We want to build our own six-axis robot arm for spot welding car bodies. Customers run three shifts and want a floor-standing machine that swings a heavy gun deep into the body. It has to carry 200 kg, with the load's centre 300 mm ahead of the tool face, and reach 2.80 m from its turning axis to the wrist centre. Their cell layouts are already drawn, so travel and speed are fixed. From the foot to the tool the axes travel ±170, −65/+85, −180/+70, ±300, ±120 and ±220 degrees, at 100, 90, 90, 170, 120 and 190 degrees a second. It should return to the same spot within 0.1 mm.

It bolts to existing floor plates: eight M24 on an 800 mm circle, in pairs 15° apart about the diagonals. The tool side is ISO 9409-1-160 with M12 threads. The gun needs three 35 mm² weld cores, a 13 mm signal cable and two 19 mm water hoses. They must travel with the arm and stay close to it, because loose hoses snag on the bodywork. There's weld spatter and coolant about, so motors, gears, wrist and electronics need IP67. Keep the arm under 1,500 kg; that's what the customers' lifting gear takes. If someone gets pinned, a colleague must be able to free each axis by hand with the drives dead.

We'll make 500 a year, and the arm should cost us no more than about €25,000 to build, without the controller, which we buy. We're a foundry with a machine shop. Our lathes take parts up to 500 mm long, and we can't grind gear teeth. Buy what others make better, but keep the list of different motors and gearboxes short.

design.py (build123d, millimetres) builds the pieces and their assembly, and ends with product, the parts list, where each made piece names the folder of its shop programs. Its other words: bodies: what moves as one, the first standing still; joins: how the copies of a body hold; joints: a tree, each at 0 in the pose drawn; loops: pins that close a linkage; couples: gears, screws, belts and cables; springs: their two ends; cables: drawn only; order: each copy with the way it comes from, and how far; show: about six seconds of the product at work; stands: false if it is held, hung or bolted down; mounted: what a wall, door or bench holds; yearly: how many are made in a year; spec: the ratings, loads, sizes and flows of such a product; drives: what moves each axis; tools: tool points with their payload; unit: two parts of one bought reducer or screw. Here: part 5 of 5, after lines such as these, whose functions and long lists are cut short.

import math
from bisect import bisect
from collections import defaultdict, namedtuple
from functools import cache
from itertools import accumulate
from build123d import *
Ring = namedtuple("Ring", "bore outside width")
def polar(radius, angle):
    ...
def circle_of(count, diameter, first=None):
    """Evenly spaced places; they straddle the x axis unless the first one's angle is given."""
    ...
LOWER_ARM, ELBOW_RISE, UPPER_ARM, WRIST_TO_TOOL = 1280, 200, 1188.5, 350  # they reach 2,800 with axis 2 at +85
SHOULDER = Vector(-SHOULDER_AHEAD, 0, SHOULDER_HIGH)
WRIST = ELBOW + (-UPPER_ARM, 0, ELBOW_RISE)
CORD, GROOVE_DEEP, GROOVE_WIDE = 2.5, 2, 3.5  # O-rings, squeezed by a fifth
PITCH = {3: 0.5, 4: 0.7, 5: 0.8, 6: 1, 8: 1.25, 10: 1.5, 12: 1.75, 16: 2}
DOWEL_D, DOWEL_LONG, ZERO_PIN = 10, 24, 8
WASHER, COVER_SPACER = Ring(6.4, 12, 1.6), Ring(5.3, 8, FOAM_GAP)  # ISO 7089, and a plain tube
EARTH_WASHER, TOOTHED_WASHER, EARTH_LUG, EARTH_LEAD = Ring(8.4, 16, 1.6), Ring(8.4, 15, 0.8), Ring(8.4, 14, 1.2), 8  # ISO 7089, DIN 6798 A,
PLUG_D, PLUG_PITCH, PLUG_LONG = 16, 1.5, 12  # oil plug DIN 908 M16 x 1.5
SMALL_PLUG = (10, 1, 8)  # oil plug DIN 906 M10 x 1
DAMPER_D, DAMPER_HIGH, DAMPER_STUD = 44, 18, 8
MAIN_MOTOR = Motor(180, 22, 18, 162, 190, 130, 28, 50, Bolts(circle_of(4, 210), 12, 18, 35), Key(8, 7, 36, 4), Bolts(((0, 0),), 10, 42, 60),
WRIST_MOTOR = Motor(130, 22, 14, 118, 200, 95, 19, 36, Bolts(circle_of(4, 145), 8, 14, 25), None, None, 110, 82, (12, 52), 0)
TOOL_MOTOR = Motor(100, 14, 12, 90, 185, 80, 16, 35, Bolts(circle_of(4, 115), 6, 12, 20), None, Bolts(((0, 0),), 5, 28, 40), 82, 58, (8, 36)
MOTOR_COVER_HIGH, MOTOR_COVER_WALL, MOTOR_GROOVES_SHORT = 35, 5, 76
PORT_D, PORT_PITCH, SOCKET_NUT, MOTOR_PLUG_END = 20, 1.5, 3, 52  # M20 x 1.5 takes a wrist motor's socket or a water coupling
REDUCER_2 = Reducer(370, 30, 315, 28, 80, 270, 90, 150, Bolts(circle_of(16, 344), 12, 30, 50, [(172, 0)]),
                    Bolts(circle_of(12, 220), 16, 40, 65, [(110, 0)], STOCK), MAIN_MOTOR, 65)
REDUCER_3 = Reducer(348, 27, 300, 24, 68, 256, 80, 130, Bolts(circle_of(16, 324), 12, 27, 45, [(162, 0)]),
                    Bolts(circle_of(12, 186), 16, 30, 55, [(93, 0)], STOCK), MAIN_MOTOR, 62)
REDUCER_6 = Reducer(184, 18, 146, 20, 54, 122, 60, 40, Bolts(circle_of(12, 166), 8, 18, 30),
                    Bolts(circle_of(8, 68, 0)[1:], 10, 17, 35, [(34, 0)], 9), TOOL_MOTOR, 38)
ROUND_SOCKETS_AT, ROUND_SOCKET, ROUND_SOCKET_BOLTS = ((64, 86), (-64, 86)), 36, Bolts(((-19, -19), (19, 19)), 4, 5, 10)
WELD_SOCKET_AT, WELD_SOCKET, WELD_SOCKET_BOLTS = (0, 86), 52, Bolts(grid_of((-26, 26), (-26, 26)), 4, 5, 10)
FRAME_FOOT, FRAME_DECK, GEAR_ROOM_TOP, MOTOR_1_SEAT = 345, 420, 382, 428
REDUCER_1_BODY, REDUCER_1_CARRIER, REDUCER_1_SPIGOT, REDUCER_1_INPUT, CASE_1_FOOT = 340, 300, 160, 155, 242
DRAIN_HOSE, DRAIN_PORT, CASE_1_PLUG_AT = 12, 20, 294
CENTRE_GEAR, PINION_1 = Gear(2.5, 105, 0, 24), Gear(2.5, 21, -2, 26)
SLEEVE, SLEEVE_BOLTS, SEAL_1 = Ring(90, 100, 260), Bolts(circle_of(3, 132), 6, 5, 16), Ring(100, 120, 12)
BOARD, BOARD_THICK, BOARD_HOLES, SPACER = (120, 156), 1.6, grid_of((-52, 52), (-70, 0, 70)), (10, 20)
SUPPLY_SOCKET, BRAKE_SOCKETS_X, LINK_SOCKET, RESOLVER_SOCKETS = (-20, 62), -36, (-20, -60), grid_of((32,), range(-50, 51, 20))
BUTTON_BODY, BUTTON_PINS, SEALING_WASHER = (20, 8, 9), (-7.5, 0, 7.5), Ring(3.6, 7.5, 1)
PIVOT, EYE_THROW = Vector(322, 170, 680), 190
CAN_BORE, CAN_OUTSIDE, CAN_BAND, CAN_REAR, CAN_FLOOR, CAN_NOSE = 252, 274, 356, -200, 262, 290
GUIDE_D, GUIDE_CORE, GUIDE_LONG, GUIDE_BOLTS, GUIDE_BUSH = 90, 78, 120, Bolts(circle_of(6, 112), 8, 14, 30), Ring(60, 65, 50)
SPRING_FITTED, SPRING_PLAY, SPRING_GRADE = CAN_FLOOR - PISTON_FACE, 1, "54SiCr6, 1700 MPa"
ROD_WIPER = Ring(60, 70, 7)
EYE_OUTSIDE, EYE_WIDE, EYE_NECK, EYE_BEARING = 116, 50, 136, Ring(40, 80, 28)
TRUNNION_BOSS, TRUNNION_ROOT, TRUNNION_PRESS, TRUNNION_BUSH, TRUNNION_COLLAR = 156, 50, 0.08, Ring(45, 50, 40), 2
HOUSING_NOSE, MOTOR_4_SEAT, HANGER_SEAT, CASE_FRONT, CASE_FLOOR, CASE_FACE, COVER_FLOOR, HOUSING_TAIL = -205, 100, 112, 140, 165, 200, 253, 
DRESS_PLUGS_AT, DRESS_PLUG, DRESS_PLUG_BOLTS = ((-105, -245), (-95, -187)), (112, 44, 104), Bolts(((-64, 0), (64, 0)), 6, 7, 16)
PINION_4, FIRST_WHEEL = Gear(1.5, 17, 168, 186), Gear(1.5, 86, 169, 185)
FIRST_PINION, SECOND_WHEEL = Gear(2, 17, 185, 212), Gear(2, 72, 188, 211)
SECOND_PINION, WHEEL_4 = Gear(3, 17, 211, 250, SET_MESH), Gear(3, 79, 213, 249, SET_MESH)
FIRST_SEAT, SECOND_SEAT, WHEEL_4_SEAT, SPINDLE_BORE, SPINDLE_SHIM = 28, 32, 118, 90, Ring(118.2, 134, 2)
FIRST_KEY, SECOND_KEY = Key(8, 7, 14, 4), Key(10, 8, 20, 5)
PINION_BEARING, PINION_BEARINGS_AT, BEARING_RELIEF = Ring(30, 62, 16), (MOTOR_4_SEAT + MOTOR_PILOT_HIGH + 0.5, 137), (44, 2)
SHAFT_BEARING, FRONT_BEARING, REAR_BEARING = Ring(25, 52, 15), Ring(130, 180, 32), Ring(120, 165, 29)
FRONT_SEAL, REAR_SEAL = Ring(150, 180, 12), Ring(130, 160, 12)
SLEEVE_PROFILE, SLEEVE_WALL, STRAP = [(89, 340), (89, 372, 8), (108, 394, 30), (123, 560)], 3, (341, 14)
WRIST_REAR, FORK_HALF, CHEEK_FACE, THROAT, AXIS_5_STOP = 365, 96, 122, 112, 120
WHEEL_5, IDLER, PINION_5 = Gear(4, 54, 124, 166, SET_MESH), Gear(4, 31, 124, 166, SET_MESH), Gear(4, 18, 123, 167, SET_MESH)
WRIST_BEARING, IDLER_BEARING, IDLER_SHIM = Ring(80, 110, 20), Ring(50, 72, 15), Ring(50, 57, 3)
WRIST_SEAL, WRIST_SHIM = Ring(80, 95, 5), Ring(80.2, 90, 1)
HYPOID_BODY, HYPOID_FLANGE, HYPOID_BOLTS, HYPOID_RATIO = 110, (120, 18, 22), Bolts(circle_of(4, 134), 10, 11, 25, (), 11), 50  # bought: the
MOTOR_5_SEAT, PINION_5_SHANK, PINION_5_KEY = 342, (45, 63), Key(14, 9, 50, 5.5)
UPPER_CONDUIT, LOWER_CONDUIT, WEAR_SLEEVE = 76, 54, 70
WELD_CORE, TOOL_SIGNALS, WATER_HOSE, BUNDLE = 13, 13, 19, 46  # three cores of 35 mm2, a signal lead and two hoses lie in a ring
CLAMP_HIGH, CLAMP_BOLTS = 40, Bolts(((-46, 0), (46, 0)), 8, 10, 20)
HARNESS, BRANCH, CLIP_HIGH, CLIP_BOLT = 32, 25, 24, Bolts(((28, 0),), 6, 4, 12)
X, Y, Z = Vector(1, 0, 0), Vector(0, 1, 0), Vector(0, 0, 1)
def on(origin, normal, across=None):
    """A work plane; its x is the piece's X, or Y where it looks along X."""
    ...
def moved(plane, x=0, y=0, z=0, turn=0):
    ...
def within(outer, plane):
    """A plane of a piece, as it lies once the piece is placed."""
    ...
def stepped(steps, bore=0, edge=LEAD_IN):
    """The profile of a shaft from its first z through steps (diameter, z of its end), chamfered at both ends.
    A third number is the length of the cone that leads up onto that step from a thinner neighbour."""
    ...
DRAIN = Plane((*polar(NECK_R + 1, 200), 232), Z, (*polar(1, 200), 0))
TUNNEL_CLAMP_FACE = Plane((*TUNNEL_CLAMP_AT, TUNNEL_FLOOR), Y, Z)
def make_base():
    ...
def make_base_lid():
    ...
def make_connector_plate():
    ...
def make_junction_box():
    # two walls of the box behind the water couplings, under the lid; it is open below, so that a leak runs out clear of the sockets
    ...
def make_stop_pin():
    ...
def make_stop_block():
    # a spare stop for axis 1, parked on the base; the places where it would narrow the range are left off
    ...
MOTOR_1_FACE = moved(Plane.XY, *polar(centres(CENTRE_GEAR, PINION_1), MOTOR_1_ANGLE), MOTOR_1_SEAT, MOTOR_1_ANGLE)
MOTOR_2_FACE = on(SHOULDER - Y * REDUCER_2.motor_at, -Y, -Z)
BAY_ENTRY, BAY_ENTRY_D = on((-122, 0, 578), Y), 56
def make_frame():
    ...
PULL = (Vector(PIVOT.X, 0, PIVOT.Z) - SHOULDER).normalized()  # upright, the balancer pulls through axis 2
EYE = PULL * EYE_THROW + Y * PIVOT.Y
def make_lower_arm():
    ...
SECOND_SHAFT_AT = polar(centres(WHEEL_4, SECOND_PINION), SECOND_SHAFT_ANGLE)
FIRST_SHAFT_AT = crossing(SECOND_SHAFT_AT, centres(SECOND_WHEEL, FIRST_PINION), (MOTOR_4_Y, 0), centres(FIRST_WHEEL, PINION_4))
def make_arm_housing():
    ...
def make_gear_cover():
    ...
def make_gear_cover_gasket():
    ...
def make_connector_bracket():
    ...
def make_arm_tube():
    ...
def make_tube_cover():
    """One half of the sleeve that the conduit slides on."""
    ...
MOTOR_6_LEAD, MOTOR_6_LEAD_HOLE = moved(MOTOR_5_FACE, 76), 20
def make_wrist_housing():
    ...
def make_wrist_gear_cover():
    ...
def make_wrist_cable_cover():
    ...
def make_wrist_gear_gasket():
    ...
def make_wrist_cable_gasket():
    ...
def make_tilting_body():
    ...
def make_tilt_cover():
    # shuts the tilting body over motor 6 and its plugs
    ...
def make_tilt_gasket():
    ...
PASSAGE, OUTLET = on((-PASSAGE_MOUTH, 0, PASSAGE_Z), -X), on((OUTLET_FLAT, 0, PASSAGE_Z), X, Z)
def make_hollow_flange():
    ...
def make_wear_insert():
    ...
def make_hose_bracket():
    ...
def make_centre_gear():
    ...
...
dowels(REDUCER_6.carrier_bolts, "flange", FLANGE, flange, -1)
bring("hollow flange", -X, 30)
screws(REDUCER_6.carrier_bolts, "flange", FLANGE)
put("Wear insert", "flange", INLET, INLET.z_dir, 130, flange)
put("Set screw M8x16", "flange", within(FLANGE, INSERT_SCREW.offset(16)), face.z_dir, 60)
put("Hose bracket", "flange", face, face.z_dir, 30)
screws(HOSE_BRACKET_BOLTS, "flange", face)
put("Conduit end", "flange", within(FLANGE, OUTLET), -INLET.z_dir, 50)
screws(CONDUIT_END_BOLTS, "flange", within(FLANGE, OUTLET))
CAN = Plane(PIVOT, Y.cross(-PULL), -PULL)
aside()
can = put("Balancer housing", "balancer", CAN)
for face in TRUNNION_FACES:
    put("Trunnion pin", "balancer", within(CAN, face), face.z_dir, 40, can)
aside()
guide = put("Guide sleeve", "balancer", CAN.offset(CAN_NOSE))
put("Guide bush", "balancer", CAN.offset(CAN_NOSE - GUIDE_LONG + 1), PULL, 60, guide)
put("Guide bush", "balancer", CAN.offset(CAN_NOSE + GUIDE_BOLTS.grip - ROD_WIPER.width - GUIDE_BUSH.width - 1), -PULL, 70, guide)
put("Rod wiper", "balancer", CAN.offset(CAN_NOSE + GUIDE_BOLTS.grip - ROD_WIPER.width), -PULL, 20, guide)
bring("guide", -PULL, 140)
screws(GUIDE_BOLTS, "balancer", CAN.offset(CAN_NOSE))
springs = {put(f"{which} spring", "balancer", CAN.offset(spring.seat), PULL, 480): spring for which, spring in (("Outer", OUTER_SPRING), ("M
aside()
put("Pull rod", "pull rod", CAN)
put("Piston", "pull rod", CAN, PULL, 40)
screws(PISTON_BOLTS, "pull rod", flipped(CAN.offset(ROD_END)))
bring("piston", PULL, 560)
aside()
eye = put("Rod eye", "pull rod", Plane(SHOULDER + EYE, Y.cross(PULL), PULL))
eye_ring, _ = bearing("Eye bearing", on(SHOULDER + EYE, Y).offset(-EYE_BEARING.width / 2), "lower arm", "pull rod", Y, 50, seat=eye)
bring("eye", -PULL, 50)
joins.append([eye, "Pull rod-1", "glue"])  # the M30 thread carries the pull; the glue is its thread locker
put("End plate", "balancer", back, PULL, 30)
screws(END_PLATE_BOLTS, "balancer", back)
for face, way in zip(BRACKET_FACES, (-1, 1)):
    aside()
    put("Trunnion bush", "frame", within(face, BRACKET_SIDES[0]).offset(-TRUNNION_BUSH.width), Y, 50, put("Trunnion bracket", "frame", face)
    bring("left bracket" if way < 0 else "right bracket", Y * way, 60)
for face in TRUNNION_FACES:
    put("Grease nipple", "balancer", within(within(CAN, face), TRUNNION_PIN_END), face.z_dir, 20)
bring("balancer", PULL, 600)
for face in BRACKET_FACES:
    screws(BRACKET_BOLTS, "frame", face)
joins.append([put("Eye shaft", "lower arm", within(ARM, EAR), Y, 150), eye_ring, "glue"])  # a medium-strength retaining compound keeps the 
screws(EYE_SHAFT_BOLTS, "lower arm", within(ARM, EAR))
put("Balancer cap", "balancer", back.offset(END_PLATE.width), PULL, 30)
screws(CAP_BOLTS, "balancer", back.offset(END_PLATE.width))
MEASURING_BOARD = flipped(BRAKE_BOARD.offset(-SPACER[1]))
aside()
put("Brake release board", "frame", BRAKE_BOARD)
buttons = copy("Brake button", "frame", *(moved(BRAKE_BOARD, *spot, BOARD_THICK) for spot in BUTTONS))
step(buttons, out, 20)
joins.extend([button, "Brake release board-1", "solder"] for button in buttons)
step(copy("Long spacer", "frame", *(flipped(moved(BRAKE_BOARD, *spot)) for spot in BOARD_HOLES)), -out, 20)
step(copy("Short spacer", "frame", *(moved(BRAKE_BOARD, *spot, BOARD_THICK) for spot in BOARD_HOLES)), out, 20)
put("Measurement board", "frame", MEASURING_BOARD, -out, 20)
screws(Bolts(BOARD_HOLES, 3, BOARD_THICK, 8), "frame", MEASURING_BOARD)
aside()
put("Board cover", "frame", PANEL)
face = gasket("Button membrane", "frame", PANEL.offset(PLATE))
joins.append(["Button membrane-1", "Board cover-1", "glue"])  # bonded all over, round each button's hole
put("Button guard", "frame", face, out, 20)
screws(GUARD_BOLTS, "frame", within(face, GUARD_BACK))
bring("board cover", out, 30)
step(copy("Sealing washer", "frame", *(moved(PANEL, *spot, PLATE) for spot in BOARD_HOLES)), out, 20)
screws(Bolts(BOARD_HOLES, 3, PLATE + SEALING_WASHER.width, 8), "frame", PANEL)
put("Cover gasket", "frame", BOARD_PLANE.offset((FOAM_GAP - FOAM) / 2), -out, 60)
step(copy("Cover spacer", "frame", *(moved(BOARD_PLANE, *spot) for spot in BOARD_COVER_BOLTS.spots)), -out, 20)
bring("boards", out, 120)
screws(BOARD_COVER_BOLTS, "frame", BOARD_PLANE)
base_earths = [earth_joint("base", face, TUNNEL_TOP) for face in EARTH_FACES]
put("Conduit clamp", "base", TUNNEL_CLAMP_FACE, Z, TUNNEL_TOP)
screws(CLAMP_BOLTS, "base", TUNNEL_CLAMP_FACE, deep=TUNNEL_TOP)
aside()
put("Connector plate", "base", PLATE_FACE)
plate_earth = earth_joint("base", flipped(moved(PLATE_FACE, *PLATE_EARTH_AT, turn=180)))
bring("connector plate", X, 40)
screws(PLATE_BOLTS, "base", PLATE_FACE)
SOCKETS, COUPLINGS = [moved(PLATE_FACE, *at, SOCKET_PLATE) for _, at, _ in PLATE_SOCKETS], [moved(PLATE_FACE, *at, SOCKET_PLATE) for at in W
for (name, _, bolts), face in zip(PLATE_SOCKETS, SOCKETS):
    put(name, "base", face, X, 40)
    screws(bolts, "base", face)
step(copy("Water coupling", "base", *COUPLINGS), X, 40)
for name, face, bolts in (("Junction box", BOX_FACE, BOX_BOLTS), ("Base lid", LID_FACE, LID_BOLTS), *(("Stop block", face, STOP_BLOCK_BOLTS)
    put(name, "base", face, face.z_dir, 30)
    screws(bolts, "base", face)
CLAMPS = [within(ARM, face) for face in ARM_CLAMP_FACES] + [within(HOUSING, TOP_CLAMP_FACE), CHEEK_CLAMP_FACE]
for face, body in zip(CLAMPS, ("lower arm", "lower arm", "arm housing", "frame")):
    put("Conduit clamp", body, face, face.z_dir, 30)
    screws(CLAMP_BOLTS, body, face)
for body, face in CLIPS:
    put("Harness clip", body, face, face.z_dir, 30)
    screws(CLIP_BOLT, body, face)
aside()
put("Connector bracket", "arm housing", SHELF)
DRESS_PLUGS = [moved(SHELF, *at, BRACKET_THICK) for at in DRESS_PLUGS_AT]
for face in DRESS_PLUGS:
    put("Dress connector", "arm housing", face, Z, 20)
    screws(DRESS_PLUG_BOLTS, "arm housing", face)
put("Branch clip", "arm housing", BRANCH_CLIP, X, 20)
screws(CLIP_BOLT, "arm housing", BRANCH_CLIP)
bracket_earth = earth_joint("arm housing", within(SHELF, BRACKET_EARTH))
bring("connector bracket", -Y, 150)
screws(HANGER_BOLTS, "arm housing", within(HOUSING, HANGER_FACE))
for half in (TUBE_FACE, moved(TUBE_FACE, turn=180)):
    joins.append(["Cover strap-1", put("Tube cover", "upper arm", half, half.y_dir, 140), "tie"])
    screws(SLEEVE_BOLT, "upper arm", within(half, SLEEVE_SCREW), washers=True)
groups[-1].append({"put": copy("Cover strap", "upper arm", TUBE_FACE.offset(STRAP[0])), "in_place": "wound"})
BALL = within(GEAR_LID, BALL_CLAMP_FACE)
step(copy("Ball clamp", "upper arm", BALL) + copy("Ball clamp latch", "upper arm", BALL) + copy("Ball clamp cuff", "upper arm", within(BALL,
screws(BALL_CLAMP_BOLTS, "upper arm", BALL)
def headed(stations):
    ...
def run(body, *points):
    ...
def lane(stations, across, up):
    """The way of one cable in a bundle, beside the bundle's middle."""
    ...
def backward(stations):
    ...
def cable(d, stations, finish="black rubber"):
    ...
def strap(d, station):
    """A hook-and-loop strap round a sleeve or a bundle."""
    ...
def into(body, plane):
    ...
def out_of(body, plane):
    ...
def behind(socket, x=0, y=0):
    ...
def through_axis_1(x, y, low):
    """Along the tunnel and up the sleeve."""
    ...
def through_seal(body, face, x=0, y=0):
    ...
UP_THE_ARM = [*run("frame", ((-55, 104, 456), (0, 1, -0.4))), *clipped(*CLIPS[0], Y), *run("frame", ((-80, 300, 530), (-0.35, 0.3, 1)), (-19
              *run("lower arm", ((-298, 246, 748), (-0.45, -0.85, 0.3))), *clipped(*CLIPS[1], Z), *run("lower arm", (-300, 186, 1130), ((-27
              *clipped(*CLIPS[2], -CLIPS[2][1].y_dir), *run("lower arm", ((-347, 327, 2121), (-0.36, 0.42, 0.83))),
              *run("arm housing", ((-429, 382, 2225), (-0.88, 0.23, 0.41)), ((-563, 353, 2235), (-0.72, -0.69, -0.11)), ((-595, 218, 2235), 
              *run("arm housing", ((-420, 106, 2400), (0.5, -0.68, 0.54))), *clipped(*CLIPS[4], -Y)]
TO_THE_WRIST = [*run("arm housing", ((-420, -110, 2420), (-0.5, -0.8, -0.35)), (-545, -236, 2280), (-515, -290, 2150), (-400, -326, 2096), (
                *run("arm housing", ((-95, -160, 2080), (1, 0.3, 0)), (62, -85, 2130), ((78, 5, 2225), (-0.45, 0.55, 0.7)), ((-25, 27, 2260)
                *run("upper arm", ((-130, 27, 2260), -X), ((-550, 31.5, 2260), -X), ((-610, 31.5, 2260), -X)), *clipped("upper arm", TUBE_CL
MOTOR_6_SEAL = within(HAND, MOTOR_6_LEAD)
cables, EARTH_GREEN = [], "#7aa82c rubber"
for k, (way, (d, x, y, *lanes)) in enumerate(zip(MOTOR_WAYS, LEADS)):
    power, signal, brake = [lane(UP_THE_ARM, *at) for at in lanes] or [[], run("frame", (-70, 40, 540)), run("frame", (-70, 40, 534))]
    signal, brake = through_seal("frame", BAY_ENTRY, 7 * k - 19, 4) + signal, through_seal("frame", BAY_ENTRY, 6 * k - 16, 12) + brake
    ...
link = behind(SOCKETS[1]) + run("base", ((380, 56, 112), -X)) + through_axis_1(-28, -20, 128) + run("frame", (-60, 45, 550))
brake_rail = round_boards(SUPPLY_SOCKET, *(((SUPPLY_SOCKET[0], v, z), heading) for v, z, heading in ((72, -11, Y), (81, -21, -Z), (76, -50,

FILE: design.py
cables += [cable(8, link + backward(through_seal("frame", BAY_ENTRY, 5, -16)) + into("frame", moved(MEASURING_BOARD, *LINK_SOCKET, BOARD_THICK)), "grey rubber"),
           cable(5, brake_rail + through_seal("frame", BAY_ENTRY, 14, -8) + backward(lane(link, 7, 0))),
           *(cable(EARTH_LEAD, source + into("base", lug), EARTH_GREEN)
             for source, lug in zip((behind(SOCKETS[2], 16, -10), out_of("base", plate_earth) + run("base", ((590, 26, 116), -X)), behind(SOCKETS[0], 50, -10)), base_earths)),
           cable(EARTH_LEAD, out_of("arm housing", within(DRESS_PLUGS[0], on((DRESS_PLUG[0] / 2, 12, 18), X))) + into("arm housing", bracket_earth), EARTH_GREEN),
           *(cable(9, into(body, back.offset(MOTOR_COVER_HIGH - 8)) + into(body, back))  # from a wrist motor's socket to its windings
             for body, back in (("arm housing", MOTOR_4.offset(WRIST_MOTOR.length)), ("upper arm", MOTOR_5.offset(WRIST_MOTOR.length)))),
           cable(HARNESS, UP_THE_ARM), cable(BRANCH, TO_THE_WRIST)]  # the sleeves

# The dress pack, and the drain hose; the conduits are drawn without their corrugation
DRAIN_END = DRAIN.from_local_coords((-46, 16, 88))
CONDUIT_START, PROTECTOR = CONDUIT_END.offset(2).origin, Plane((-850, -165, 2296), z_dir=(-0.72, -0.68, 0.12))
CONDUIT_MOUTH = TUNNEL_CLAMP_FACE.offset(CLAMP_HIGH).origin + X * 30
# A process lead: diameter, angle in the bundle's ring, its inlet in the base, its dress connector and the height of its gland there, and its place in both
PROCESS_LEADS = [*((WELD_CORE, angle, SOCKETS[2], DRESS_PLUGS[0], 38, at) for angle, at in zip((-70.5, -23.5, 23.5), circle_of(3, 16, -150))),
                 (TOOL_SIGNALS, 70.5, SOCKETS[3], DRESS_PLUGS[0], 78, (0, 0)),
                 (WATER_HOSE, 135, COUPLINGS[1], DRESS_PLUGS[1], 78, (0, 0)), (WATER_HOSE, 225, COUPLINGS[0], DRESS_PLUGS[1], 38, (0, 0))]
TO_THE_CONNECTORS = run("arm housing", ((-680, -165, 2000), (-0.2, 0, -1)), ((-572, -212, 1884), X))
TO_THE_SPINDLE = [*run("arm housing", ((-250, -194, 1875), X), ((-190, -194, 1873), X), ((-69, -220, 1995), Z), ((56, -86, 2186), (-0.1, 0.65, 0.75)), ((-25, -14, 2260), -X)),
                  *run("upper arm", (CONDUIT_START + Y * 6, -X))]
for d, angle, inlet, plug, high, (u, v) in PROCESS_LEADS:
    across, up = polar((BUNDLE - d) / 2, angle)
    window = [((540, -129, min(inlet.origin.Z, 104)), (-0.3, 1, 0))] * (d == WATER_HOSE)
    front, back = (run("arm housing", (moved(plug, way * (DRESS_PLUG[0] / 2 + 2), -u, high + v).origin, X)) for way in (-1, 1))
    cables += [cable(d, behind(inlet, u, v) + run("base", *window, (CONDUIT_MOUTH + (0, across, up), -X))),
               cable(d, lane(TO_THE_CONNECTORS, -across, -up) + front), cable(d, back + lane(TO_THE_SPINDLE, across, up))]
OVER_THE_BALANCER = run("frame", (20, -5, 700), (130, 5, 890), (390, 10, 945), (610, 90, 920), (660, 290, 905), (520, 425, 840))
cables += [
    cable(WEAR_SLEEVE, headed(OVER_THE_BALANCER)[1:-1]),
    *(strap(WEAR_SLEEVE, station) for station in headed(OVER_THE_BALANCER)[1:-1]), strap(BUNDLE, headed(TO_THE_SPINDLE)[1]),
    cable(LOWER_CONDUIT, [*run("base", (CONDUIT_MOUTH, -X), (CONDUIT_MOUTH - X * 60, -X)), *through_axis_1(9, 4, 55), *OVER_THE_BALANCER,
                          *run("frame", (CLAMPS[3].offset(CLAMP_HIGH).origin, -X), (-90, 420, 580), (-300, 375, 830)),  # slack for axis 2
                          *run("lower arm", *((clamp.offset(CLAMP_HIGH).origin, Z) for clamp in CLAMPS[:2])),
                          *run("arm housing", ((-500, 460, 2215), Z), (CLAMPS[2].offset(CLAMP_HIGH).origin, -Y), (-565, -165, 2290)), TO_THE_CONNECTORS[0]]),
    # 900 of it lie between the ball clamp and the flange, and 70 more slide through the clamp; axes 5 and 6 together take up to 875
    cable(UPPER_CONDUIT, [*run("upper arm", (CONDUIT_START, -X), (PROTECTOR.origin, PROTECTOR.z_dir), ((-1100, -280, 2322), (-1, 0, 0.05)),
                               *((within(BALL, BALL_AXIS).offset(z).origin, -BALL.x_dir) for z in (40, -60)), ((-1586, -294, 2176), (-0.65, -0.52, -0.52)), ((-1832, -360, 2160), (-0.77, 0.29, 0.56))),
                          *run("flange", ((-1881, -260, 2286), (0.29, 0.74, 0.64)), (INLET.offset(5).origin, -INLET.z_dir), (within(FLANGE, OUTLET).offset(28).origin, -INLET.z_dir))]),
    cable(DRAIN_HOSE, [*out_of("base", DRAIN_FLOOR), *out_of("base", DRAIN.offset(20)), *run("base", (DRAIN_END + Z * 22, -Z), (DRAIN_END, -Z))]),  # drains gearbox 1
]
put("Conduit protector", "upper arm", PROTECTOR, -Y, 200)
put("Drain plug", "base", on(DRAIN_END, -Z), -Y, 100)

if __name__ == "__main__":
    def copies(name, piece):
        return [place * piece for place in places[name]]

    assembly = Compound(children=[
        *copies("Base", make_base()),  # Base
        *copies("Frame", make_frame()),  # Frame
        *copies("Lower arm", make_lower_arm()),  # Lower arm
        *copies("Arm housing", make_arm_housing()),  # Arm housing
        *copies("Arm tube", make_arm_tube()),  # Arm tube
        *copies("Spindle", make_spindle()),  # Spindle
        *copies("Wrist housing", make_wrist_housing()),  # Wrist housing
        *copies("Tilting body", make_tilting_body()),  # Tilting body
        *copies("Balancer housing", make_balancer_housing()),  # Balancer housing
        *copies("Guide sleeve", make_guide_sleeve()),  # Guide sleeve
        *copies("Rod eye", make_rod_eye()),  # Rod eye
        *copies("Trunnion bracket", make_trunnion_bracket()),  # Trunnion bracket
        *copies("Hollow flange", make_hollow_flange()),  # Hollow flange
        *copies("Gear cover", make_gear_cover()),  # Gear cover
        *copies("Wrist gear cover", make_wrist_gear_cover()),  # Wrist gear cover
        *copies("Wrist cable cover", make_wrist_cable_cover()),  # Wrist cable cover
        *copies("Main motor cover", make_main_motor_cover()),  # Main motor cover
        *copies("Wrist motor cover", make_wrist_motor_cover()),  # Wrist motor cover
        *copies("Balancer cap", make_balancer_cap()),  # Balancer cap
        *copies("Centre gear", make_centre_gear()),  # Centre gear
        *copies("Axis 1 pinion", make_axis_1_pinion()),  # Axis 1 pinion
        *copies("Axis 4 pinion", make_axis_4_pinion()),  # Axis 4 pinion
        *copies("First wheel", make_first_wheel()),  # First wheel
        *copies("First countershaft", make_first_countershaft()),  # First countershaft
        *copies("Second wheel", make_second_wheel()),  # Second wheel
        *copies("Second countershaft", make_second_countershaft()),  # Second countershaft
        *copies("Axis 4 wheel", make_axis_4_wheel()),  # Axis 4 wheel
        *copies("Axis 5 pinion", make_axis_5_pinion()),  # Axis 5 pinion
        *copies("Idler", make_idler()),  # Idler
        *copies("Axis 5 wheel", make_axis_5_wheel()),  # Axis 5 wheel
        *copies("Pull rod", make_pull_rod()),  # Pull rod
        *copies("Eye shaft", make_eye_shaft()),  # Eye shaft
        *copies("Trunnion pin", make_trunnion_pin()),  # Trunnion pin
        *copies("Idler pin", make_idler_pin()),  # Idler pin
        *copies("Wrist trunnion", make_wrist_trunnion()),  # Wrist trunnion
        *copies("Piston", make_piston()),  # Piston
        *copies("Clamp ring", make_clamp_ring()),  # Clamp ring
        *copies("Stop pin", make_stop_pin()),  # Stop pin
        *copies("Stop block", make_stop_block()),  # Stop block
        *copies("Outer spring", make_outer_spring()),  # Outer spring
        *copies("Middle spring", make_middle_spring()),  # Middle spring
        *copies("Inner spring", make_inner_spring()),  # Inner spring
        *copies("End plate", make_end_plate()),  # End plate
        *copies("Base lid", make_base_lid()),  # Base lid
        *copies("Connector plate", make_connector_plate()),  # Connector plate
        *copies("Board cover", make_board_cover()),  # Board cover
        *copies("Hose bracket", make_hose_bracket()),  # Hose bracket
        *copies("Connector bracket", make_connector_bracket()),  # Connector bracket
        *copies("Junction box", make_junction_box()),  # Junction box
        *copies("Cable sleeve", make_cable_sleeve()),  # Cable sleeve
        *copies("Wear insert", make_wear_insert()),  # Wear insert
        *copies("Button guard", make_button_guard()),  # Button guard
        *copies("Tube cover", make_tube_cover()),  # Tube cover
        *copies("Cover gasket", make_cover_gasket()),  # Cover gasket
        *copies("Button membrane", make_button_membrane()),  # Button membrane
        *copies("Gear cover gasket", make_gear_cover_gasket()),  # Gear cover gasket
        *copies("Wrist gear gasket", make_wrist_gear_gasket()),  # Wrist gear gasket
        *copies("Wrist cable gasket", make_wrist_cable_gasket()),  # Wrist cable gasket
        *copies("Main motor gasket", make_main_motor_gasket()),  # Main motor gasket
        *copies("Wrist motor gasket", make_wrist_motor_gasket()),  # Wrist motor gasket
        *copies("Brake release board", make_brake_release_board()),  # Brake release board
        *copies("Measurement board", make_measurement_board()),  # Measurement board
        *copies("Tilt cover", make_tilt_cover()),  # Tilt cover
        *copies("Tilt gasket", make_tilt_gasket()),  # Tilt gasket
        *copies("Sleeve retainer", make_sleeve_retainer()),  # Sleeve retainer
        *copies("Main motor housing", motor_housing(MAIN_MOTOR)),  # Main motor housing
        *copies("Main motor stator", motor_ring(MAIN_MOTOR, "stack")),  # Main motor stator
        *copies("Main motor rotor", motor_rotor(MAIN_MOTOR)),  # Main motor rotor
        *copies("Main motor brake", motor_ring(MAIN_MOTOR, "brake")),  # Main motor brake

        *copies("Main motor resolver", motor_ring(MAIN_MOTOR, "resolver")),  # Main motor resolver
        *copies("Main motor bearing", motor_ring(MAIN_MOTOR, "front")),  # Main motor bearing
        *copies("Main motor seal", lip_seal(motor_seal(MAIN_MOTOR))),  # Main motor seal
        *copies("Main motor connector", motor_connector()),  # Main motor connector
        *copies("Wrist motor housing", motor_housing(WRIST_MOTOR)),  # Wrist motor housing
        *copies("Wrist motor stator", motor_ring(WRIST_MOTOR, "stack")),  # Wrist motor stator
        *copies("Wrist motor rotor", motor_rotor(WRIST_MOTOR)),  # Wrist motor rotor
        *copies("Wrist motor brake", motor_ring(WRIST_MOTOR, "brake")),  # Wrist motor brake
        *copies("Wrist motor resolver", motor_ring(WRIST_MOTOR, "resolver")),  # Wrist motor resolver
        *copies("Wrist motor bearing", motor_ring(WRIST_MOTOR, "front")),  # Wrist motor bearing
        *copies("Wrist motor seal", lip_seal(motor_seal(WRIST_MOTOR))),  # Wrist motor seal
        *copies("Tool motor housing", motor_housing(TOOL_MOTOR)),  # Tool motor housing
        *copies("Tool motor stator", motor_ring(TOOL_MOTOR, "stack")),  # Tool motor stator
        *copies("Tool motor rotor", motor_rotor(TOOL_MOTOR)),  # Tool motor rotor
        *copies("Tool motor brake", motor_ring(TOOL_MOTOR, "brake")),  # Tool motor brake
        *copies("Tool motor resolver", motor_ring(TOOL_MOTOR, "resolver")),  # Tool motor resolver
        *copies("Tool motor bearing", motor_ring(TOOL_MOTOR, "front")),  # Tool motor bearing
        *copies("Tool motor seal", lip_seal(motor_seal(TOOL_MOTOR))),  # Tool motor seal
        *copies("Tool motor plug", flat_plug()),  # Tool motor plug
        *copies("Reducer 1 case", reducer_1_case()),  # Reducer 1 case
        *copies("Reducer 1 carrier", reducer_1_carrier()),  # Reducer 1 carrier
        *copies("Reducer 1 input gear", reducer_1_input()),  # Reducer 1 input gear
        *copies("Reducer 1 main bearing", ring(BEARING_1)),  # Reducer 1 main bearing
        *copies("Reducer 1 seal", output_seal(REDUCER_1_CARRIER)),  # Reducer 1 seal
        *copies("Reducer 1 plug", reducer_1_plug()),  # Reducer 1 plug
        *copies("Reducer 2 case", reducer_case(REDUCER_2)),  # Reducer 2 case
        *copies("Reducer 2 carrier", reducer_carrier(REDUCER_2)),  # Reducer 2 carrier
        *copies("Reducer 2 input gear", reducer_input(REDUCER_2)),  # Reducer 2 input gear
        *copies("Reducer 2 main bearing", ring(main_bearing(REDUCER_2))),  # Reducer 2 main bearing
        *copies("Reducer 2 seal", output_seal(REDUCER_2.carrier)),  # Reducer 2 seal
        *copies("Reducer 3 case", reducer_case(REDUCER_3)),  # Reducer 3 case
        *copies("Reducer 3 carrier", reducer_carrier(REDUCER_3)),  # Reducer 3 carrier
        *copies("Reducer 3 input gear", reducer_input(REDUCER_3)),  # Reducer 3 input gear
        *copies("Reducer 3 main bearing", ring(main_bearing(REDUCER_3))),  # Reducer 3 main bearing
        *copies("Reducer 3 seal", output_seal(REDUCER_3.carrier)),  # Reducer 3 seal
        *copies("Reducer 6 case", reducer_case(REDUCER_6)),  # Reducer 6 case
        *copies("Reducer 6 carrier", reducer_carrier(REDUCER_6)),  # Reducer 6 carrier
        *copies("Reducer 6 input gear", reducer_input(REDUCER_6)),  # Reducer 6 input gear
        *copies("Reducer 6 main bearing", ring(main_bearing(REDUCER_6))),  # Reducer 6 main bearing
        *copies("Reducer 6 seal", output_seal(REDUCER_6.carrier)),  # Reducer 6 seal
        *copies("Reducer 6 plug", set_screw(*SMALL_PLUG[::2])),  # Reducer 6 plug
        *copies("Hypoid gearbox case", hypoid_case()),  # Hypoid gearbox case
        *copies("Hypoid gearbox output", hypoid_output()),  # Hypoid gearbox output
        *copies("Hypoid gearbox input", hypoid_input()),  # Hypoid gearbox input
        *copies("Front bearing inner ring", ring(FRONT_BEARING, "inner")),  # Front bearing inner ring
        *copies("Front bearing outer ring", ring(FRONT_BEARING, "outer")),  # Front bearing outer ring
        *copies("Rear bearing inner ring", ring(REAR_BEARING, "inner")),  # Rear bearing inner ring
        *copies("Rear bearing outer ring", ring(REAR_BEARING, "outer")),  # Rear bearing outer ring
        *copies("Countershaft bearing inner ring", ring(SHAFT_BEARING, "inner")),  # Countershaft bearing inner ring
        *copies("Countershaft bearing outer ring", ring(SHAFT_BEARING, "outer")),  # Countershaft bearing outer ring
        *copies("Pinion bearing inner ring", ball_ring(PINION_BEARING, "inner")),  # Pinion bearing inner ring
        *copies("Pinion bearing outer ring", ball_ring(PINION_BEARING, "outer")),  # Pinion bearing outer ring
        *copies("Axis 5 bearing inner ring", ring(WRIST_BEARING, "inner")),  # Axis 5 bearing inner ring
        *copies("Axis 5 bearing outer ring", ring(WRIST_BEARING, "outer")),  # Axis 5 bearing outer ring
        *copies("Idler bearing inner ring", ring(IDLER_BEARING, "inner")),  # Idler bearing inner ring
        *copies("Idler bearing outer ring", ring(IDLER_BEARING, "outer")),  # Idler bearing outer ring
        *copies("Eye bearing inner ring", ring(EYE_BEARING, "inner")),  # Eye bearing inner ring
        *copies("Eye bearing outer ring", ring(EYE_BEARING, "outer")),  # Eye bearing outer ring
        *copies("Guide bush", ring(GUIDE_BUSH)),  # Guide bush
        *copies("Trunnion bush", ring(TRUNNION_BUSH)),  # Trunnion bush
        *copies("Idler shim", ring(IDLER_SHIM)),  # Idler shim
        *copies("Spindle shim", ring(SPINDLE_SHIM)),  # Spindle shim
        *copies("Axis 5 shim", ring(WRIST_SHIM)),  # Axis 5 shim
        *copies("Friction shim", friction_shim()),  # Friction shim
        *copies("Cover spacer", ring(COVER_SPACER)),  # Cover spacer
        *copies("Axis 5 seal", lip_seal(WRIST_SEAL)),  # Axis 5 seal
        *copies("Rod wiper", ring(ROD_WIPER)),  # Rod wiper
        *copies("Sleeve seal", lip_seal(SEAL_1)),  # Sleeve seal
        *copies("Front seal", lip_seal(FRONT_SEAL)),  # Front seal
        *copies("Rear seal", lip_seal(REAR_SEAL)),  # Rear seal
        *copies("Axis 5 wheel cap", wheel_cap()),  # Axis 5 wheel cap
        *copies("Main motor O-ring", o_ring("Main motor")),  # Main motor O-ring
        *copies("Wrist motor O-ring", o_ring("Wrist motor")),  # Wrist motor O-ring
        *copies("Tool motor O-ring", o_ring("Tool motor")),  # Tool motor O-ring
        *copies("Reducer 2 O-ring", o_ring("Reducer 2")),  # Reducer 2 O-ring
        *copies("Reducer 3 O-ring", o_ring("Reducer 3")),  # Reducer 3 O-ring
        *copies("Reducer 6 O-ring", o_ring("Reducer 6")),  # Reducer 6 O-ring
        *copies("Hypoid gearbox O-ring", o_ring("Hypoid gearbox")),  # Hypoid gearbox O-ring
        *copies("Clamp ring O-ring", o_ring("Clamp ring")),  # Clamp ring O-ring
        *copies("First wheel key", parallel_key(FIRST_KEY)),  # First wheel key
        *copies("Second wheel key", parallel_key(SECOND_KEY)),  # Second wheel key
        *copies("Axis 5 key", parallel_key(PINION_5_KEY)),  # Axis 5 key
        *copies("Oil plug", oil_plug()),  # Oil plug
        *copies("Damper", damper()),  # Damper
        *copies("Axis 3 buffer", buffer()),  # Axis 3 buffer
        *copies("Grommet", grommet()),  # Grommet
        *copies("Harness seal", lead_seal(BAY_ENTRY, BAY_ENTRY_D, 1.2)),  # Harness seal
        *copies("Lead seal", lead_seal(MOTOR_6_SEAL, MOTOR_6_LEAD_HOLE, 0.6)),  # Lead seal
        *copies("Blanking plug", blanking_plug()),  # Blanking plug
        *copies("Earth lug", earth_lug()),  # Earth lug
        *copies("Conduit end", conduit_end()),  # Conduit end
        *copies("Toothed washer", ring(TOOTHED_WASHER)),  # Toothed washer
        *copies("Washer", washer(WASHER)),  # Washer
        *copies("Earth washer", washer(EARTH_WASHER)),  # Earth washer
        *copies("Sealing washer", washer(SEALING_WASHER)),  # Sealing washer
        *copies("Motor socket", motor_socket()),  # Motor socket
        *copies("Motor plug", motor_plug()),  # Motor plug
        *copies("Socket nut", socket_nut()),  # Socket nut
        *copies("Grease nipple", grease_nipple()),  # Grease nipple
        *copies("Harness clip", harness_clip(HARNESS)),  # Harness clip
        *copies("Branch clip", harness_clip(BRANCH)),  # Branch clip
        *copies("Short spacer", spacer(SPACER[0], 0)),  # Short spacer
        *copies("Long spacer", spacer(SPACER[1], 6)),  # Long spacer
        *copies("Brake button", brake_button()),  # Brake button
        *copies("Power socket", power_socket()),  # Power socket
        *copies("Signal socket", round_socket(ROUND_SOCKET, ROUND_SOCKET_BOLTS)),  # Signal socket
        *copies("Process socket", round_socket(ROUND_SOCKET, ROUND_SOCKET_BOLTS)),  # Process socket
        *copies("Weld socket", round_socket(WELD_SOCKET, WELD_SOCKET_BOLTS)),  # Weld socket
        *copies("Water coupling", water_coupling()),  # Water coupling
        *copies("Dress connector", dress_connector()),  # Dress connector
        *copies("Conduit clamp", conduit_clamp()),  # Conduit clamp
        *copies("Ball clamp", ball_clamp()),  # Ball clamp
        *copies("Ball clamp latch", clamp_latch()),  # Ball clamp latch
        *copies("Ball clamp cuff", clamp_cuff()),  # Ball clamp cuff
        *copies("Cover strap", ring(Ring(2 * SLEEVE_PROFILE[0][0], 2 * SLEEVE_PROFILE[0][0] + 6, STRAP[1]))),  # Cover strap
        *copies("Conduit protector", conduit_protector()),  # Conduit protector
        *copies("Drain plug", drain_plug()),  # Drain plug
        *copies("Dowel", turned(stepped([0, (DOWEL_D, DOWEL_LONG)]))),  # Dowel
        *copies("Screw M3x8", cap_screw(3, 8)),  # Screw M3x8
        *copies("Screw M4x10", cap_screw(4, 10)),  # Screw M4x10
        *copies("Screw M5x16", cap_screw(5, 16)),  # Screw M5x16
        *copies("Screw M5x40", cap_screw(5, 40)),  # Screw M5x40
        *copies("Screw M6x12", cap_screw(6, 12)),  # Screw M6x12
        *copies("Screw M6x16", cap_screw(6, 16)),  # Screw M6x16
        *copies("Screw M6x20", cap_screw(6, 20)),  # Screw M6x20
        *copies("Screw M6x30", cap_screw(6, 30)),  # Screw M6x30
        *copies("Screw M6x50", cap_screw(6, 50)),  # Screw M6x50
        *copies("Screw M8x12", cap_screw(8, 12)),  # Screw M8x12
        *copies("Screw M8x20", cap_screw(8, 20)),  # Screw M8x20
        *copies("Screw M8x25", cap_screw(8, 25)),  # Screw M8x25
        *copies("Screw M8x30", cap_screw(8, 30)),  # Screw M8x30
        *copies("Screw M8x40", cap_screw(8, 40)),  # Screw M8x40
        *copies("Screw M8x60", cap_screw(8, 60)),  # Screw M8x60
        *copies("Screw M8x90", cap_screw(8, 90)),  # Screw M8x90
        *copies("Screw M10x25", cap_screw(10, 25)),  # Screw M10x25
        *copies("Screw M10x35", cap_screw(10, 35)),  # Screw M10x35
        *copies("Screw M10x60", cap_screw(10, 60)),  # Screw M10x60
        *copies("Screw M12x35", cap_screw(12, 35)),  # Screw M12x35
        *copies("Screw M12x40", cap_screw(12, 40)),  # Screw M12x40
        *copies("Screw M12x45", cap_screw(12, 45)),  # Screw M12x45
        *copies("Screw M12x50", cap_screw(12, 50)),  # Screw M12x50
        *copies("Screw M12x60", cap_screw(12, 60)),  # Screw M12x60
        *copies("Screw M12x100", cap_screw(12, 100)),  # Screw M12x100
        *copies("Screw M16x55", cap_screw(16, 55)),  # Screw M16x55
        *copies("Screw M16x60", cap_screw(16, 60)),  # Screw M16x60
        *copies("Screw M16x65", cap_screw(16, 65)),  # Screw M16x65
        *copies("Set screw M6x6", set_screw(6, 6)),  # Set screw M6x6
        *copies("Set screw M8x16", set_screw(8, 16)),  # Set screw M8x16
    ])


def made(material, finish, *names):
    return {name: {"folder": name.lower().replace(" ", "_"), "material": material, "finish": finish} for name in names}


def female(cuts):
    return [{"male": False, "d": cut.d, "pitch": cut.pitch or PITCH[cut.d], "from": moved(cut.plane, *spot).origin, "to": moved(cut.plane, *spot, -cut.depth).origin}
            for cut in cuts if cut.kind == "tap" for spot in cut.spots]


def thread(male, d, pitch, start, end):
    return {"male": male, "d": d, "pitch": pitch, "from": [0, 0, start], "to": [0, 0, end]}


def bought(what, material, finish, grams, threads=()):
    return {"bought": what, "material": material, "finish": finish, "grams": grams} | ({"threads": list(threads)} if threads else {})


def motor_parts(name, motor, what, *grams):
    parts = {"housing": ("aluminium", WHITE), "stator": ("copper", "copper"), "rotor": ("steel", "steel"), "brake": ("steel", "blackened steel"), "resolver": ("steel", "zinc steel"), "bearing": ("steel", "steel"),
             "seal": ("rubber FKM", "black rubber")}
    threads = {"housing": motor_threads(motor), "rotor": shaft_threads(motor)}
    return {f"{name} {part}": bought(what, *look, mass, female(threads.get(part, ()))) for (part, look), mass in zip(parts.items(), grams)}


def reducer_parts(axis, what, grams, carrier, case=(), gear=()):
    parts = {"case": ("steel", WHITE, case), "carrier": ("steel", "steel", carrier), "input gear": ("steel", "steel", gear), "main bearing": ("steel", "steel", ()), "seal": ("rubber FKM", "black rubber", ())}
    return {f"Reducer {axis} {part}": bought(what, material, finish, mass, female(cuts)) for (part, (material, finish, cuts)), mass in zip(parts.items(), grams)}


def bearing_parts(name, what, grams):
    return {f"{name} {part} ring": bought(what, "bearing steel 100Cr6", "steel", grams / 2) for part in ("inner", "outer")}


def hinge(name, fixed, moving, at, axis, span=None):
    return {"name": name, "type": "hinge", "on": fixed, "moves": moving, "at": at, "axis": axis} | ({"range": span} if span else {})


WHITE = "#dededa paint"
MAIN_SERVO = "AC servomotor 5 kW, 32 N m to 1500 rpm, 4000 rpm at most, 400 V 17 A, with oil seal, 24 V brake, resolver and PTC"
TOOL_SERVO = "AC servomotor 2 kW, 6.4 N m to 3000 rpm, 4500 rpm at most, 400 V 5 A, with oil seal, 24 V brake, resolver, PTC and two keyed latching plugs"
HOLLOW_REDUCER = "hollow cycloidal reducer 40:1, 4900 N m, with main bearings"
TOOL_REDUCER = "cycloidal reducer 129:1, 784 N m, with main bearings, motor flange, and fill and drain plugs"
HYPOID = "right-angle hypoid and planetary gearbox 50:1, 550 N m, with a splined input ISO 14 6 x 16 x 20"
HYBRID = "keyed M23 hybrid connector pair for power, brake and resolver, 630 V 30 A, IP67"
BALL_JOINT = "ball-joint conduit clamp NW70"
RATIO_1, RATIO_2, RATIO_3, RATIO_6 = 40, 249, 231, 129

product = {
    "name": "Six-axis industrial robot, 200 kg, 2.80 m, with dress pack",
    "yearly": 500,
    "pieces": {
        **made("ductile iron", WHITE, "Base", "Frame", "Lower arm", "Arm housing", "Arm tube", "Spindle", "Wrist housing", "Tilting body",
               "Balancer housing", "Guide sleeve", "Rod eye", "Trunnion bracket"),
        **made("ductile iron", "#2e2826 paint", "Hollow flange"),
        **made("aluminium A356", WHITE, "Gear cover", "Wrist gear cover", "Wrist cable cover", "Main motor cover", "Wrist motor cover"),
        **made("aluminium 6061-T6", WHITE, "Balancer cap"),
        **made("aluminium 6061-T6", "aluminium", "Cable sleeve"),
        **made("case-hardening steel 16MnCr5", "steel", "Centre gear", "Axis 1 pinion", "Axis 4 pinion", "First wheel", "First countershaft", "Second wheel",
               "Second countershaft", "Axis 4 wheel", "Axis 5 pinion", "Idler", "Axis 5 wheel"),
        **made("alloy steel 42CrMo4", "steel", "Pull rod", "Eye shaft", "Trunnion pin", "Idler pin", "Wrist trunnion"),
        **made("steel C45", "steel", "Piston", "Clamp ring"),
        **made("alloy steel 42CrMo4", "zinc steel", "Stop pin"),
        **made("steel C45", "blackened steel", "Stop block"),
        **made("spring steel", "blackened steel", "Outer spring", "Middle spring", "Inner spring"),
        **made("mild steel S235", WHITE, "End plate", "Base lid", "Connector plate", "Board cover", "Hose bracket", "Connector bracket"),
        **made("mild steel S235", "#8c908c paint", "Junction box"),
        **made("acetal (POM)", "black plastic", "Wear insert"),
        **made("aluminium 6061-T6", "black anodised aluminium", "Button guard"),
        **made("ABS", "#dededa plastic", "Tube cover"),
        **made("rubber NBR", "black rubber", "Button membrane", "Gear cover gasket", "Wrist gear gasket", "Wrist cable gasket", "Main motor gasket", "Wrist motor gasket"),  # the gaskets' sheet is fibre-filled
        **made("foam", "black rubber", "Cover gasket"),  # closed-cell EPDM
        **made("FR4", "green", "Brake release board", "Measurement board"),
        **made("aluminium 6061-T6", WHITE, "Tilt cover"),
        **made("rubber NBR", "black rubber", "Tilt gasket"),
        **made("mild steel S235", "zinc steel", "Sleeve retainer"),
        **motor_parts("Main motor", MAIN_MOTOR, MAIN_SERVO, 5600, 7800, 6500, 2700, 120, 190, 7),
        "Main motor connector": bought(MAIN_SERVO, "zinc", "black plastic", 200),
        **motor_parts("Wrist motor", WRIST_MOTOR, "AC servomotor 3 kW, 15 N m to 1900 rpm, 3200 rpm at most, 400 V 8 A, with splined shaft, oil seal, 24 V brake, resolver and PTC", 3050, 3250, 3550, 1150, 150, 95, 5),
        **motor_parts("Tool motor", TOOL_MOTOR, TOOL_SERVO, 1850, 1720, 1680, 500, 160, 70, 5),
        "Tool motor plug": bought(TOOL_SERVO, "PA6", "black plastic", 6),
        **reducer_parts(1, HOLLOW_REDUCER, (35500, 45000, 4600, 1600, 50), CARRIER_1_THREADS, gear=INPUT_1_THREADS),
        "Reducer 1 plug": bought(HOLLOW_REDUCER, "steel", "blackened steel", 30),
        **reducer_parts(2, "cycloidal reducer 249:1, 7000 N m, with main bearings", (18500, 45000, 880, 1400, 45), carrier_threads(REDUCER_2)),
        **reducer_parts(3, "cycloidal reducer 231:1, 6000 N m, with main bearings", (14500, 35500, 790, 1100, 45), carrier_threads(REDUCER_3)),
        **reducer_parts(6, TOOL_REDUCER, (4600, 5700, 290, 240, 20), carrier_threads(REDUCER_6), MOTOR_6_THREADS + CASE_6_THREADS),
        "Reducer 6 plug": bought(TOOL_REDUCER, "steel", "blackened steel", 4, [thread(True, *SMALL_PLUG[:2], 0, -SMALL_PLUG[2])]),
        "Hypoid gearbox case": bought(HYPOID, "steel", "blackened steel", 7800),
        "Hypoid gearbox output": bought(HYPOID, "steel", "steel", 2700),
        "Hypoid gearbox input": bought(HYPOID, "steel", "steel", 220),
        **bearing_parts("Front bearing", "taper roller bearing 32926, 130 x 180 x 32", 2400),
        **bearing_parts("Rear bearing", "taper roller bearing 32924, 120 x 165 x 29", 1800),
        **bearing_parts("Countershaft bearing", "cylindrical roller bearing NJ 205 C3, 25 x 52 x 15", 140),
        **bearing_parts("Pinion bearing", "deep groove ball bearing 6206, 30 x 62 x 16", 200),
        **bearing_parts("Axis 5 bearing", "taper roller bearing 32916, 80 x 110 x 20", 560),
        **bearing_parts("Idler bearing", "taper roller bearing 32910, 50 x 72 x 15", 190),
        **bearing_parts("Eye bearing", "sealed spherical roller bearing BS2-2208-2RS, 40 x 80 x 28", 570),
        "Guide bush": bought("wrapped plain bush 60 x 65 x 50", "phosphor bronze", "bronze", 200),
        "Trunnion bush": bought("wrapped plain bush 45 x 50 x 40 with grease pockets and a lip at each end", "phosphor bronze", "bronze", 120),
        "Idler shim": bought("bearing shim 50 x 57 x 3, picked from a set for the preload", "steel", "steel", 14),
        "Spindle shim": bought("bearing shim 118 x 134 x 2, picked from a set for the preload", "steel", "steel", 43),
        "Friction shim": bought("diamond-coated friction shim 36 x 76 x 0.2, friction 0.4 at least", "steel", "steel", 4),
        "Axis 5 shim": bought("bearing shim 80 x 90 x 1, picked from a set for the preload", "steel", "steel", 10),
        "Axis 5 seal": bought("radial shaft seal 80 x 95 x 5", "rubber FKM", "black rubber", 16),
        "Rod wiper": bought("metal-cased rod wiper 60 x 70 x 7", "rubber NBR", "black rubber", 14),
        "Sleeve seal": bought("radial shaft seal DIN 3760 100 x 120 x 12", "rubber FKM", "black rubber", 60),
        "Front seal": bought("radial shaft seal DIN 3760 150 x 180 x 12", "rubber FKM", "black rubber", 130),
        "Rear seal": bought("radial shaft seal DIN 3760 130 x 160 x 12", "rubber FKM", "black rubber", 120),
        "Axis 5 wheel cap": bought("rubber-coated sealing end cap 180 x 12", "rubber NBR", "black rubber", 260),
        "Sealing washer": bought("bonded sealing washer M3, 3.6 x 7.5 x 1", "steel", "zinc steel", 0.3),
        **{f"{name} O-ring": {"bought": f"ORING {size}x{CORD}"} for name, size in O_RINGS.items()},
        **{name: bought(f"parallel key DIN 6885 A {key.width} x {key.height} x {key.length}", "steel C45", "steel", round(key.width * key.height * key.length * 0.007))
           for name, key in (("First wheel key", FIRST_KEY), ("Second wheel key", SECOND_KEY), ("Axis 5 key", PINION_5_KEY))},
        "Oil plug": bought("screw plug DIN 908 M16 x 1.5 with sealing ring", "steel", "zinc steel", 25, [thread(True, PLUG_D, PLUG_PITCH, 0, -PLUG_LONG)]),
        "Damper": bought("polyurethane stop buffer 44 x 18, 92 Shore A, with M8 stud", "TPU", "#55554f rubber", 45, [thread(True, DAMPER_STUD, PITCH[DAMPER_STUD], 0, -12)]),
        "Axis 3 buffer": bought("polyurethane block buffer 70 x 40 x 45, 55 Shore D, bonded to a steel plate with two holes", "TPU", "#d8d4c4 rubber", 250),
        "Motor socket": bought(HYBRID, "zinc", "zinc steel", 40, [thread(True, PORT_D, PORT_PITCH, 0, -8)]),
        "Motor plug": bought(HYBRID, "zinc", "black plastic", 90),
        "Socket nut": bought("lock nut M20 x 1.5, DIN 46319", "brass", "brass", 5, [thread(False, PORT_D, PORT_PITCH, 0, SOCKET_NUT)]),
        "Water coupling": bought("self-sealing quick coupling DN10 with M20 x 1.5 and hose tail", "brass", "brass", 150, [thread(True, PORT_D, PORT_PITCH, 0, -9)]),
        "Grease nipple": bought("grease nipple DIN 71412 A M6", "steel", "zinc steel", 3, [thread(True, 6, PITCH[6], 0, -5.5)]),
        "Harness clip": bought("rubber-lined cable clamp 32 with foot", "aluminium", "aluminium", 35),
        "Branch clip": bought("rubber-lined cable clamp 25 with foot", "aluminium", "aluminium", 30),
        "Cover spacer": bought("spacer tube 5.3 x 8 x 4", "brass", "brass", 1),
        "Short spacer": bought("hexagon spacer M3 x 10, tapped through", "brass", "brass", 2, [thread(False, 3, PITCH[3], SPACER[0], 0)]),
        "Long spacer": bought("hexagon spacer M3 x 20 with stud", "brass", "brass", 4, [thread(False, 3, PITCH[3], SPACER[1], SPACER[1] - 8), thread(True, 3, PITCH[3], 0, -6)]),
        "Brake button": bought("sealed snap-action push switch for boards, 20 x 8 x 13, silver contacts, 30 V DC 3 A inductive", "PA6", "black plastic", 3),
        "Power socket": bought("keyed rectangular socket, size 24B, 500 V 40 A", "aluminium", "grey paint", 420),
        "Signal socket": bought("keyed round flange socket, 12 poles, 60 V 10 A", "zinc", "zinc steel", 110),
        "Process socket": bought("keyed round flange socket for the tool's signals, 19 poles, 250 V 8 A", "zinc", "black plastic", 120),
        "Weld socket": bought("keyed round flange socket for weld power, 2 poles and earth, 600 V 150 A", "zinc", "black plastic", 420),
        "Dress connector": bought("keyed modular connector pair for weld power, signals and media, 600 V 150 A", "aluminium", "black paint", 900),
        "Conduit clamp": bought("conduit clamp NW48", "aluminium", "aluminium", 330),
        "Ball clamp": bought(BALL_JOINT, "aluminium", "aluminium", 1300),
        "Ball clamp latch": bought(BALL_JOINT, "PA6", "#b3202c plastic", 30),
        "Ball clamp cuff": bought(BALL_JOINT, "PA6", "black plastic", 65),
        "Cover strap": bought("hook-and-loop strap 14 x 600", "fabric", "black fabric", 14),
        "Conduit protector": bought("conduit protector ring NW70", "PA6", "#ececea plastic", 170),
        "Drain plug": bought("hose plug 12 for the oil drain", "steel", "blackened steel", 130),
        "Grommet": bought("split multi-cable grommet 25", "rubber EPDM", "black rubber", 8),
        "Harness seal": bought("split multi-cable grommet 56", "rubber EPDM", "black rubber", 36),
        "Lead seal": bought("split multi-cable grommet 20", "rubber EPDM", "black rubber", 3),
        "Blanking plug": bought("ribbed blanking plug 8", "rubber NBR", "black rubber", 1),
        "Earth lug": bought("ring terminal DIN 46234 8-16 for the protective earth", "copper", "zinc steel", 5),
        "Conduit end": bought("split flanged conduit fitting NW70", "aluminium", "aluminium", 170),
        "Toothed washer": bought("toothed lock washer DIN 6798 A 8.4", "spring steel", "zinc steel", 0.8),
        "Washer": {"bought": "ISO7089 M6"},
        "Earth washer": {"bought": "ISO7089 M8"},
        "Dowel": {"bought": f"ISO2338 {DOWEL_D}x{DOWEL_LONG}"},

        # Screws are class 12.9 and go in with a thread locker, which also seals those that stand in oil; it is listed as no join
        **{name: {"bought": name.replace("Screw", "ISO4762"), "finish": "zinc steel"} for name in places if name.startswith("Screw")},
        **{name: {"bought": name.replace("Set screw", "ISO4026")} for name in places if name.startswith("Set screw")},
    },
    "bodies": dict(bodies),
    "joins": joins,  # bushes, dowels and shaft seals are drawn at their nominal size, without the oversize that makes them press
    "joints": [
        hinge("axis 1", "base", "frame", Z * FRAME_FOOT, Z, [-170, 170]),
        hinge("axis 2", "frame", "lower arm", SHOULDER, -Y, [-65, 85]),
        hinge("axis 3", "lower arm", "arm housing", CASE_3.origin, -Y, [-180, 70]),
        hinge("axis 4", "arm housing", "upper arm", GEARS.origin, -X, [-300, 300]),
        hinge("axis 5", "upper arm", "tilting body", WRIST, -Y, [-120, 120]),
        hinge("axis 6", "tilting body", "flange", CASE_6.origin, -X, [-220, 220]),
        hinge("centre gear", "frame", "centre gear", Z * FRAME_FOOT, Z),
        hinge("rotor 1", "frame", "rotor 1", MOTOR_1_FACE.origin, Z),
        hinge("rotor 2", "frame", "rotor 2", MOTOR_2_FACE.origin, -Y),
        hinge("rotor 3", "arm housing", "rotor 3", MOTOR_3.origin, -Y),
        hinge("second countershaft", "arm housing", "second countershaft", moved(GEARS, *SECOND_SHAFT_AT, CASE_FACE).origin, -X),
        hinge("first countershaft", "arm housing", "first countershaft", moved(GEARS, *FIRST_SHAFT_AT, CASE_FACE).origin, -X),
        hinge("rotor 4", "arm housing", "rotor 4", MOTOR_4.origin, -X),
        hinge("idler", "upper arm", "idler", idler.offset(IDLER.start).origin, -Y),
        hinge("pinion 5", "upper arm", "pinion 5", gearbox.offset(CHEEK_FACE).origin, -Y),
        hinge("rotor 5", "upper arm", "rotor 5", MOTOR_5.origin, -X),
        hinge("rotor 6", "tilting body", "rotor 6", MOTOR_6.origin, -X),
        hinge("balancer swing", "frame", "balancer", PIVOT, Y),
        {"name": "balancer stroke", "type": "slide", "on": "balancer", "moves": "pull rod", "at": CAN.offset(CAN_NOSE).origin, "axis": -PULL},
    ],
    "loops": [{"between": ["pull rod", "lower arm"], "at": SHOULDER + EYE, "axis": Y}],
    "couples": [
        {"follows": "centre gear", "drive": "axis 1", "ratio": RATIO_1, "between": ["Reducer 1 input gear-1", "Reducer 1 carrier-1"], "unit": True},
        {"follows": "rotor 1", "drive": "centre gear", "ratio": -CENTRE_GEAR.teeth / PINION_1.teeth, "between": ["Axis 1 pinion-1", "Centre gear-1"]},
        {"follows": "rotor 2", "drive": "axis 2", "ratio": RATIO_2, "between": ["Reducer 2 input gear-1", "Reducer 2 carrier-1"], "unit": True},
        {"follows": "rotor 3", "drive": "axis 3", "ratio": -RATIO_3, "between": ["Reducer 3 input gear-1", "Reducer 3 carrier-1"], "unit": True},
        {"follows": "second countershaft", "drive": "axis 4", "ratio": -WHEEL_4.teeth / SECOND_PINION.teeth, "between": ["Second countershaft-1", "Axis 4 wheel-1"]},
        {"follows": "first countershaft", "drive": "second countershaft", "ratio": -SECOND_WHEEL.teeth / FIRST_PINION.teeth, "between": ["First countershaft-1", "Second wheel-1"]},
        {"follows": "rotor 4", "drive": "first countershaft", "ratio": -FIRST_WHEEL.teeth / PINION_4.teeth, "between": ["Axis 4 pinion-1", "First wheel-1"]},
        {"follows": "idler", "drive": "axis 5", "ratio": -WHEEL_5.teeth / IDLER.teeth, "between": ["Idler-1", "Axis 5 wheel-1"]},
        {"follows": "pinion 5", "drive": "idler", "ratio": -IDLER.teeth / PINION_5.teeth, "between": ["Axis 5 pinion-1", "Idler-1"]},
        {"follows": "rotor 5", "drive": "pinion 5", "ratio": HYPOID_RATIO, "between": ["Hypoid gearbox input-1", "Hypoid gearbox output-1"], "unit": True},
        {"follows": "rotor 6", "drive": "axis 6", "ratio": RATIO_6, "between": ["Reducer 6 input gear-1", "Reducer 6 carrier-1"], "unit": True},
    ],
    # The balancer takes up to 8,900 N m off axis 2 and leaves its drive 6,790 at most, and axis 3 carries 5,580, with the payload's centre 300 ahead of the flange; the ranges are the controller's
    "drives": [{"joint": f"axis {axis}", "by": [f"{motor} stator-{k}", f"{motor} rotor-{k}"], "rated": rated, "peak": peak, "speed": speed, "brake": True}
               for axis, motor, k, rated, peak, speed in ((1, "Main motor", 1, 4900, 11400, 100), (2, "Main motor", 2, 6800, 17500, 90), (3, "Main motor", 3, 6000, 12250, 90),
                                                          (4, "Wrist motor", 1, 1400, 3500, 170), (5, "Wrist motor", 2, 1650, 3300, 120), (6, "Tool motor", 1, 680, 1700, 190))],
    "tools": [{"on": "Hollow flange-1", "at": WRIST - X * WRIST_TO_TOOL, "payload_kg": 200}],
    "springs": [{"copy": name, "from": ["balancer", CAN.offset(spring.seat + SPRING_FITTED).origin], "to": ["pull rod", CAN.offset(spring.seat).origin]} for name, spring in springs.items()],
    # Supply, all from the controller, which also holds the six drives and both stop circuits; a stop cuts the drives and opens the RELEASE contact:
    #   motor power, 3 x 400 V: 17 A (45 A peak) to each of motors 1 to 3, 8 A (22 A) to 4 and 5, 5 A (14 A) to 6; power socket, one black lead a motor, with its earth
    #   protective earth, 16 mm2: power socket, weld socket and connector plate each have a green lead to a screw of its own in the base; the connector bracket takes the weld cable's
    #   RELEASE, 24 V 4 A: signal socket, 5 mm black lead, brake release board, a diode to each brake, 1 A at most
    #   button rail, 24 V 4 A, which no stop cuts: the same socket and lead, then a button's own contact and a diode to each brake;
    #     with the controller unplugged, a rescue battery feeds the same two poles, and frees nothing if it is reversed
    #   logic, 24 V 0.2 A, and the serial link: signal socket, 8 mm grey lead, measurement board, which makes 15, 5 and 3.3 V and goes on counting turns on its lithium cell
    #   each motor's resolver and PTC: a 5 mm grey lead from the measurement board; its brake: a 2.5 mm black pair from the brake release board
    #   weld power, 600 V 135 A on three single cores of 35 mm2, the gun's signals, and water out and back: weld socket, process socket and two couplings, lower conduit, dress connectors, six leads through the spindle, upper conduit
    "cables": cables,
    "order": groups[0],
    "show": [
        {"move": {"axis 1": 35, "axis 2": 38, "axis 3": -8, "axis 4": 0, "axis 5": 60, "axis 6": 35}, "seconds": 1.3},
        {"move": {"axis 1": 10, "axis 2": 52, "axis 3": -30, "axis 4": 0, "axis 5": 68, "axis 6": -60}, "seconds": 1.1},
        {"move": {"axis 1": -45, "axis 2": -28, "axis 3": 15, "axis 4": 70, "axis 5": -55, "axis 6": 40}, "seconds": 1.6},
        {"move": {"axis 1": -65, "axis 2": 15, "axis 3": -25, "axis 4": -60, "axis 5": -30, "axis 6": 90}, "seconds": 1.2},
        {"move": {f"axis {k}": 0 for k in range(1, 7)}, "seconds": 1.2},
    ],
    "stands": False,
    "mounted": ["Base-1"],
    # IP67 holds for the gearboxes, motors, wrist and board bay; base, lower arm and tube are open cable ways
    "spec": {"grams": 1285000, "ip": 67, "mates": [["Hollow flange-1", "PCD 160"], ["Base-1", "PCD 800"]]},
}
